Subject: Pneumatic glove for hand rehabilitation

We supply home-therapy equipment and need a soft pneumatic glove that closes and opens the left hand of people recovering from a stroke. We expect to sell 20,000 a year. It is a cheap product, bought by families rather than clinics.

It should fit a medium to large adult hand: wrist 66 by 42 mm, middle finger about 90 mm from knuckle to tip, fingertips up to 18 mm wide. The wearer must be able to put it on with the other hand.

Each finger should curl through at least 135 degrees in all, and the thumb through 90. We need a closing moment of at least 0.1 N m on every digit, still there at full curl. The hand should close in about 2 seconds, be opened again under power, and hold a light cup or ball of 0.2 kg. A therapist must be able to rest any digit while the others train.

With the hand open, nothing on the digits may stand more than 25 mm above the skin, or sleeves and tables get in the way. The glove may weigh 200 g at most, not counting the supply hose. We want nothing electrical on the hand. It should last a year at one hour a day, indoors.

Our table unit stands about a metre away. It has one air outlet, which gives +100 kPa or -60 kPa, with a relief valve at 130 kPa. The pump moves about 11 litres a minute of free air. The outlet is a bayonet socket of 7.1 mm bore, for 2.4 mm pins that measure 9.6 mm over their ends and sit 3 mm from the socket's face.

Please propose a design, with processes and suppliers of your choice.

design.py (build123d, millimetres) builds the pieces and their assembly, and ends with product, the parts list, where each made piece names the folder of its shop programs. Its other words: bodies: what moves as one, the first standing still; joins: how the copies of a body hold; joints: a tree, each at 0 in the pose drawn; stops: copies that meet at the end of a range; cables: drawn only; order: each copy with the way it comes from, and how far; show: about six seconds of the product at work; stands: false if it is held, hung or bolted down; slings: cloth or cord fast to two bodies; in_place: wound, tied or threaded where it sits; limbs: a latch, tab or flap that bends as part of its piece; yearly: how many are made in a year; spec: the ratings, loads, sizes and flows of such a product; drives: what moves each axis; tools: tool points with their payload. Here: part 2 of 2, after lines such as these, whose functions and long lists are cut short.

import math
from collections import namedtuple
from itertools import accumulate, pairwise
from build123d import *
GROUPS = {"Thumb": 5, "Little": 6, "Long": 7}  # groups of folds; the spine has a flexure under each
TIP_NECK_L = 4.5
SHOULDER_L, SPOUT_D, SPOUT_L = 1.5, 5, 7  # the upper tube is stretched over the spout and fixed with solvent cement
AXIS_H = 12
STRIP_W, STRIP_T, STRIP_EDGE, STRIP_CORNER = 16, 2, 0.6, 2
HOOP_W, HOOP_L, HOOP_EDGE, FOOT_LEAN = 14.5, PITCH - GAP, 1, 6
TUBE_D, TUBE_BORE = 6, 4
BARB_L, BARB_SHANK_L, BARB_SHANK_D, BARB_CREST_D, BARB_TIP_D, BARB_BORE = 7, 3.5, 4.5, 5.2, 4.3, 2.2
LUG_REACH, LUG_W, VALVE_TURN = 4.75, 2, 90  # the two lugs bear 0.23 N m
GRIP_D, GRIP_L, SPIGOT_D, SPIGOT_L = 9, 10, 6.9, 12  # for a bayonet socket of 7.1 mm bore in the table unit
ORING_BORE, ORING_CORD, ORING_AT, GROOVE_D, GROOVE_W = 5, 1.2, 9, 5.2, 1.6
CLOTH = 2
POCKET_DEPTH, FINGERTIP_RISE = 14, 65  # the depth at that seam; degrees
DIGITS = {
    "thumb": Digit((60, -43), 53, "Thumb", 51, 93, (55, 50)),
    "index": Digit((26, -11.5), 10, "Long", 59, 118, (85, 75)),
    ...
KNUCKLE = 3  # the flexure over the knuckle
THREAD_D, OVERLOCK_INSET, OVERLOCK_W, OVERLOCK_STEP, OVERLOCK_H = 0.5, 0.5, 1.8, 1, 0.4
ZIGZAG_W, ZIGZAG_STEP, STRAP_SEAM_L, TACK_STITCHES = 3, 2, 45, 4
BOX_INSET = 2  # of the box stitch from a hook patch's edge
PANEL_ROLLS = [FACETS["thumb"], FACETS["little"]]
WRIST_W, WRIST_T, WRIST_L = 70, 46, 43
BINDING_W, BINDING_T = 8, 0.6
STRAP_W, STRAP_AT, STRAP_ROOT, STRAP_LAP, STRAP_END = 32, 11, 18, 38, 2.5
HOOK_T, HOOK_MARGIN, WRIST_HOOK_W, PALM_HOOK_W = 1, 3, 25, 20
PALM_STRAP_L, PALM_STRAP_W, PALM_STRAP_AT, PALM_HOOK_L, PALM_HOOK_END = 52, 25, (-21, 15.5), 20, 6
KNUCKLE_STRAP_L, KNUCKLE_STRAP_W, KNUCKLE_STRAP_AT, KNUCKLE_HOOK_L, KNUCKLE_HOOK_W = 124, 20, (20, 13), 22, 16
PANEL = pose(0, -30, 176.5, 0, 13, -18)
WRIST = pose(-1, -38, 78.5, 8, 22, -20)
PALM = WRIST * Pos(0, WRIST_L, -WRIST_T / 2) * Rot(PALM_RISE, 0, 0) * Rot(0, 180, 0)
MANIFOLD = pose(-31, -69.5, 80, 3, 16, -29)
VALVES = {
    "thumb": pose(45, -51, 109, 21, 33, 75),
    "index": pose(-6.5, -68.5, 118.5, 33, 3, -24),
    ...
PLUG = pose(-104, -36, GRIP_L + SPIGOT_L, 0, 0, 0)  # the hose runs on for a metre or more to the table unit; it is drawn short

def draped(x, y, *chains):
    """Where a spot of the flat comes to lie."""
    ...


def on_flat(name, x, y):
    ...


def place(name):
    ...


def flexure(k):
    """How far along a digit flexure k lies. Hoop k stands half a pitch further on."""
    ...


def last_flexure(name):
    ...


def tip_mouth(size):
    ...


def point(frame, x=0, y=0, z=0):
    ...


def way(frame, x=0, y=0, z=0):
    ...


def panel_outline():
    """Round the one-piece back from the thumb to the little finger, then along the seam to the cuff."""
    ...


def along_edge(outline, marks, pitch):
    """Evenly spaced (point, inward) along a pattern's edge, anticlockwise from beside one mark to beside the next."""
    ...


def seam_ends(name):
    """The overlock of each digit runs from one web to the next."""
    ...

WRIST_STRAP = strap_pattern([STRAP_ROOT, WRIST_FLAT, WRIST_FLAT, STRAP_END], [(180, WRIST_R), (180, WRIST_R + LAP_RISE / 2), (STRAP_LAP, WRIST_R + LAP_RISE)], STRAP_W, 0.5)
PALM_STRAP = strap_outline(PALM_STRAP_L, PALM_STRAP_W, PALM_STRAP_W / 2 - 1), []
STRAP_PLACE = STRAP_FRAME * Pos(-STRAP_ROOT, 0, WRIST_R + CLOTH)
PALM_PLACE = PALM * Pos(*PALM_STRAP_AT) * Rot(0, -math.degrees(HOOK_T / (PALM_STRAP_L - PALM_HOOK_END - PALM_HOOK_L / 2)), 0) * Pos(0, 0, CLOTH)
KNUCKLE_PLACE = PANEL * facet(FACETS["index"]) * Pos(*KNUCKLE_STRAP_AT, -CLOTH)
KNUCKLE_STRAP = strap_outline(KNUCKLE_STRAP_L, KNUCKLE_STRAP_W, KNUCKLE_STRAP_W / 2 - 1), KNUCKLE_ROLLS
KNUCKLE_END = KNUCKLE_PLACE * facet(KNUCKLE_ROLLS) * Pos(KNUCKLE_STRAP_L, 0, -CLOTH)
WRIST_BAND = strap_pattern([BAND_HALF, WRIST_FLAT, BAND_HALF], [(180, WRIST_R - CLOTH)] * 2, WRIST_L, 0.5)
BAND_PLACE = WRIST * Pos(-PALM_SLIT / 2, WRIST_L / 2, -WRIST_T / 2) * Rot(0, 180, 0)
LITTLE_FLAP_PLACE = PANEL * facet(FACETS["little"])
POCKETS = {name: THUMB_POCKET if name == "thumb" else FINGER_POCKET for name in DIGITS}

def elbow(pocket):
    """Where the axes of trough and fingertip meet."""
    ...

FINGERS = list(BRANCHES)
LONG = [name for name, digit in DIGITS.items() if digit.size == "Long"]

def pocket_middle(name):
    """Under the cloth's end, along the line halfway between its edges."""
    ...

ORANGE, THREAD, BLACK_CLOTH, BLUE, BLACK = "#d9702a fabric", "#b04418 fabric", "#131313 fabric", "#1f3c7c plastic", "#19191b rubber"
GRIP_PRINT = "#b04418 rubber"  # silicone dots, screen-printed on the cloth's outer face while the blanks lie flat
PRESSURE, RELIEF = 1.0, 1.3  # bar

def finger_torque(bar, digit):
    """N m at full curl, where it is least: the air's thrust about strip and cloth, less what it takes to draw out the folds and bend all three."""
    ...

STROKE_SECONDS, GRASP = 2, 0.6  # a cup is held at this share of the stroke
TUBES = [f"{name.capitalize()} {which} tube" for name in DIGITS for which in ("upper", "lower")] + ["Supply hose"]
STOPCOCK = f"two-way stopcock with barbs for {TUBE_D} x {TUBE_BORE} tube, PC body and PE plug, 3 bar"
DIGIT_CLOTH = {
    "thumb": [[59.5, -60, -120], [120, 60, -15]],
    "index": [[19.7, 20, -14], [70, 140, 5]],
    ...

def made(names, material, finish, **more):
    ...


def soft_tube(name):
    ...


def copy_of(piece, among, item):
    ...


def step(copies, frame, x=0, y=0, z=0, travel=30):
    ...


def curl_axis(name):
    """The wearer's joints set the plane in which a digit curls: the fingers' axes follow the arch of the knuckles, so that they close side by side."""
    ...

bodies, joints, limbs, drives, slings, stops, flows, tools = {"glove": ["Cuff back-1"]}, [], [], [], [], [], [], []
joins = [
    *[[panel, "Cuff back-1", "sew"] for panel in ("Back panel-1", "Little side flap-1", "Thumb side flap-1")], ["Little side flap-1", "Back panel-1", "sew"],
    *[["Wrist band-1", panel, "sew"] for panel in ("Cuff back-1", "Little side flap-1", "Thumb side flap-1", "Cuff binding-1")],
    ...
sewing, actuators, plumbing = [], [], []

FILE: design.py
for name, digit in DIGITS.items():
    frame, kin = place(name), LONG if name in LONG else [name]
    strip, folds = (copy_of(f"{digit.size} {piece}", kin, name) for piece in ("spine", "bellows"))
    end = copy_of("Fingertip", FINGERS, name) if name in FINGERS else "Thumb fingertip-1"
    stay, barrel, cock = (copy_of(piece, DIGITS, name) for piece in ("Tip stay", "Stopcock body", "Stopcock plug"))
    pouch, thread, upper, lower = (f"{name.capitalize()} {piece}-1" for piece in ("pocket", "seam", "upper tube", "lower tube"))

    # The wearer's joints end the stroke both ways; without a hand, suction draws a digit past straight. Late in the stroke thumb and index meet in a pinch
    knuckle, tip = f"{name} knuckle", f"{name} tip"
    soft = [strip, folds, pouch, thread]
    bodies[tip] = [stay, end]
    limbs.append({"name": knuckle, "of": "Back panel-1", "box": DIGIT_CLOTH[name], "at": list(point(frame, y=flexure(KNUCKLE), z=-CLOTH / 2)), "axis": curl_axis(name), "range": [0, digit.curl[0]], "with": soft})
    joints.append({"name": tip, "type": "hinge", "on": knuckle, "moves": tip, "at": list(point(frame, y=last_flexure(name), z=-CLOTH)), "axis": curl_axis(name), "range": [0, digit.curl[1]], "flexes": stay})
    slings += [[piece, "glove", tip] for piece in (knuckle, *soft)]
    # One bellows works both hinges, from its fixed end at the upper tube to its closed end over the tip stay
    # All open digits share one pressure; no hinge is steered by itself
    rated, peak = (math.floor(100 * finger_torque(bar, digit)) / 100 for bar in (PRESSURE, RELIEF))
    for joint, by, angle in zip((knuckle, tip), ([upper, knuckle], [folds, stay]), digit.curl):
        drives.append({"joint": joint, "by": by, "rated": rated, "peak": peak, "speed": angle / STROKE_SECONDS})
    joins += [
        [pouch, knuckle, "sew"], [pouch, end, "sew"], [end, stay, "sew"], [thread, knuckle, "sew"], [thread, "Cuff back-1", "sew"],
        [strip, "Cuff back-1", "sew"], [strip, "Back panel-1", "sew"], [strip, knuckle, "sew"], [strip, stay, "sew"], [stay, knuckle, "sew"], [thread, stay, "sew"],
        # The soles of the caps, where no needle reaches, are primed and bonded to the cloth with polyurethane cement
        [strip, "Cuff back-1", "glue"], [strip, knuckle, "glue"],
        # Solvent cement in every hoop keeps the necks round under suction
        [folds, strip, "glue"], [upper, folds, "glue"], [upper, barrel, "press"], [lower, barrel, "press"], [lower, "Manifold-1", "press"],
    ]

    valve = f"{name} stopcock"
    bodies[valve] = [cock]
    joints.append({"name": valve, "type": "hinge", "on": "glove", "moves": valve, "at": list(point(VALVES[name])), "axis": list(way(VALVES[name], z=1)), "range": [0, VALVE_TURN], "holds_by": [cock, barrel]})
    stops += [{"joint": valve, "at": turn, "between": [cock, barrel]} for turn in (0, VALVE_TURN)]
    far_end = tip_mouth(digit.size) + TIP_NECK_L
    flows.append({"of": "air", "bar": PRESSURE, "in": list(point(PLUG, y=1 - GRIP_L - SPIGOT_L)), "out": list(point(frame, y=far_end, z=AXIS_H)), "open": {valve: 0}, "shut": {valve: VALVE_TURN}, "bore": 2})
    tools.append({"on": end, "at": list(point(pocket_middle(name) * elbow(POCKETS[name]) * Rot(-FINGERTIP_RISE, 0, 0), z=POCKETS[name].radius)), "payload_kg": 0.04})  # a cup of 0.2 kg shared by five digits

    # The bare spine is bonded on while the panel lies flat, then sewn over a post, which fans the hoops apart for the presser foot
    sewing += [step([strip], frame, z=1), step([stay], frame, z=-1), step([pouch], frame, z=-1), step([end], frame, y=1, z=-1), {"put": [thread], "in_place": "threaded"}]
    # Bellows and tube are proof- and leak-tested, then drawn tube first through the hoops, which a sleeve expander holds wide; the tip cap is pulled over the closed end
    actuators += [
        {"group": f"{name} actuator", "steps": [{"put": [folds]}, step([upper], frame, y=-1, travel=SPOUT_L + 2)]},
        {"put": [f"@{name} actuator"], "in_place": "threaded"},
    ]
    plumbing.append(step([barrel, cock], VALVES[name], y=-1, travel=BARB_L + 2))


def zigzag(spots, finish=THREAD):
    """Thread on the cloth that doesn't bend, one cord a stitch."""
    return [{"d": THREAD_D, "finish": finish, "through": [["glove", list(at), list((b - a).normalized())] for at in (a, b)]} for a, b in zip(spots, spots[1:])]


def panel_seam(start, end, inset, width, pitch):
    flat = [at + inward * (inset + k % 2 * width) for k, (at, inward) in enumerate(along_edge(panel_outline(), [start, end], pitch))]
    return zigzag([point(PANEL * draped(at.X, at.Y, *PANEL_ROLLS), z=THREAD_D / 2) for at in flat])


def strap_seam():
    """It holds the hook patch, and begins with a bar tack."""
    outline, rolls = WRIST_STRAP
    pitches = [THREAD_D] * TACK_STITCHES + [ZIGZAG_STEP] * round(STRAP_SEAM_L / ZIGZAG_STEP)
    flat = [(outline[1][0] - STRAP_END - run, (k % 2 - 0.5) * ZIGZAG_W) for k, run in enumerate(accumulate(pitches))]
    return zigzag([point(STRAP_PLACE * draped(x, y, rolls), z=THREAD_D / 2) for x, y in flat])


def patch_seam(frame, strap, end, length, width):
    """The box stitch round a hook patch that ends so far short of its strap."""
    outline, rolls = strap
    far, side = outline[1][0] - end - BOX_INSET, width / 2 - BOX_INSET
    near = far - length + 2 * BOX_INSET
    corners = [(near, -side), (far, -side), (far, side), (near, side), (near, -side)]
    return zigzag([point(frame * draped(x, y, rolls), z=THREAD_D / 2) for x, y in corners])


def binding_seam():
    outline, rolls = WRIST_BAND
    flat = [(k * ZIGZAG_STEP, BINDING_W - WRIST_L / 2 - THREAD_D - k % 2 * ZIGZAG_W) for k in range(1, int(outline[1][0] / ZIGZAG_STEP))]
    return zigzag([point(BAND_PLACE * draped(x, y, rolls), z=BINDING_T + THREAD_D / 2) for x, y in flat], BLACK_CLOTH)


def curl(names, share):
    return {f"{name} {joint}": share * angle for name in names for joint, angle in zip(("knuckle", "tip"), DIGITS[name].curl)}


product = {
    "name": "Pneumatic hand rehabilitation glove",
    "yearly": 20000,
    "pieces": {
        **made(["Cuff back", "Little side flap", "Thumb side flap", "Wrist band"], "fabric", BLACK_CLOTH),
        **made(["Wrist strap", "Palm strap", "Knuckle strap"], "fabric", ORANGE),
        **made(["Back panel", "Tip stay"], "fabric", ORANGE, flexible=True),
        **made([*(f"{name.capitalize()} pocket" for name in DIGITS), "Thumb fingertip", "Fingertip"], "fabric", GRIP_PRINT, inside=BLACK_CLOTH),
        **made([f"{size} spine" for size in GROUPS], "TPU", BLUE),
        **made([f"{size} bellows" for size in GROUPS], "PVC", BLACK, flexible=True),
        "Stopcock body": {"bought": STOPCOCK, "material": "PC", "finish": "clear"},
        "Stopcock plug": {"bought": STOPCOCK, "material": "LDPE", "finish": "#f2f1f5 plastic"},
        "Manifold": {"bought": f"six-way barbed manifold for {TUBE_D} x {TUBE_BORE} tube, acetal", "material": "acetal (POM)", "finish": "#19191b plastic"},
        "Hose plug": {"bought": f"twist-lock coupling insert with barb for {TUBE_D} x {TUBE_BORE} tube, acetal", "material": "acetal (POM)", "finish": "#19191b plastic"},
        **{name: soft_tube(name) for name in TUBES},
        **{f"{name.capitalize()} seam": {"bought": f"polyester sewing thread Tex 70, for the {name} seam", "material": "fabric", "finish": THREAD} for name in DIGITS},
        "Cuff binding": {"bought": "fold-over elastic binding tape 20 mm", "material": "fabric", "finish": BLACK_CLOTH},
        **{f"{strap} hook patch": {"bought": f"nylon hook tape {width} mm", "material": "fabric", "finish": BLACK_CLOTH} for strap, width in (("Wrist", WRIST_HOOK_W), ("Palm", PALM_HOOK_W), ("Knuckle", KNUCKLE_HOOK_W))},
        "O-ring": {"bought": f"ORING {ORING_BORE}x{ORING_CORD}", "material": "rubber NBR"},
    },
    "bodies": bodies,
    "joins": joins,
    "joints": joints,
    "limbs": limbs,
    "slings": slings,
    "stops": stops,
    "drives": drives,
    "tools": tools,
    # The glove has no electrics. Its one supply is air from the table unit, which has the pump, relief valve and stop button: +1.0 to -0.6 bar
    # The air passes hose plug, supply hose and manifold, then for each digit lower tube, stopcock, upper tube and bellows.
    "cables": [
        *panel_seam(on_flat("middle", STRIP_W / 2, 0), on_flat("thumb", -STRIP_W / 2 - ZIGZAG_W / 2, HOOP_L), -ZIGZAG_W / 2, ZIGZAG_W, ZIGZAG_STEP),
        *panel_seam(seam_ends("thumb")[1], seam_ends("index")[0], OVERLOCK_INSET, OVERLOCK_W * 0.7, OVERLOCK_STEP),
        *strap_seam(),
        *patch_seam(PALM_PLACE, PALM_STRAP, PALM_HOOK_END, PALM_HOOK_L, PALM_HOOK_W),
        *patch_seam(KNUCKLE_PLACE, KNUCKLE_STRAP, HOOK_MARGIN, KNUCKLE_HOOK_L, KNUCKLE_HOOK_W),
        *binding_seam(),
    ],
    "order": [
        {"put": ["Cuff back-1"]},
        step(["Little side flap-1"], LITTLE_FLAP_PLACE, x=-1),
        step(["Back panel-1"], PANEL, x=0.3, z=1),
        *sewing,
        step(["Thumb side flap-1"], PALM, x=-1, z=1),
        step(["Wrist band-1"], WRIST, y=-1),
        step(["Cuff binding-1"], WRIST, y=-1),  # it is folded over the edge as it is sewn
        # The patches are sewn on while the straps lie flat; the straps are drawn wound
        {"group": "wrist strap", "steps": [{"put": ["Wrist strap-1"]}, step(["Wrist hook patch-1"], WRIST, y=-1)]},
        {"put": ["@wrist strap"], "in_place": "wound"},
        {"group": "palm strap", "steps": [{"put": ["Palm strap-1"]}, step(["Palm hook patch-1"], PALM, z=1)]},
        step(["@palm strap"], PALM, z=-1),
        {"group": "knuckle strap", "steps": [{"put": ["Knuckle strap-1"]}, step(["Knuckle hook patch-1"], KNUCKLE_END, z=-1, travel=10)]},
        {"put": ["@knuckle strap"], "in_place": "wound"},
        *actuators,
        *reversed(plumbing),  # the little finger's stopcock lies under the others, so it goes on first
        *[step([f"{name.capitalize()} lower tube-1"], VALVES[name], y=-1, travel=BARB_L + 2) for name in FINGERS],
        step(["Manifold-1"], MANIFOLD, y=-1),
        {"put": ["Thumb lower tube-1"], "in_place": "threaded"},  # bent by hand and pushed onto a barb at each end
        step(["Supply hose-1"], MANIFOLD, x=-1),
        {"group": "plug", "steps": [{"put": ["Hose plug-1"]}, step(["O-ring-1"], PLUG, y=-1)]},
        step(["@plug"], PLUG, y=-1),
    ],
    "show": [
        {"move": curl(DIGITS, GRASP), "seconds": GRASP * STROKE_SECONDS},
        {"move": curl(DIGITS, 0), "seconds": GRASP * STROKE_SECONDS},
        {"move": {f"{name} stopcock": VALVE_TURN for name in ("thumb", "middle", "ring", "little")}, "seconds": 0.5},
        {"move": curl(["index"], 1), "seconds": STROKE_SECONDS},
        {"move": curl(["index"], 0), "seconds": STROKE_SECONDS},
    ],
    "stands": False,  # it is worn
    "spec": {
        "grams": 160,
        "flows": flows,
        "loads": [{"in": copy, "bar": RELIEF} for copy in ("Long bellows-1", "Stopcock body-1", "Manifold-1")],
    },
}
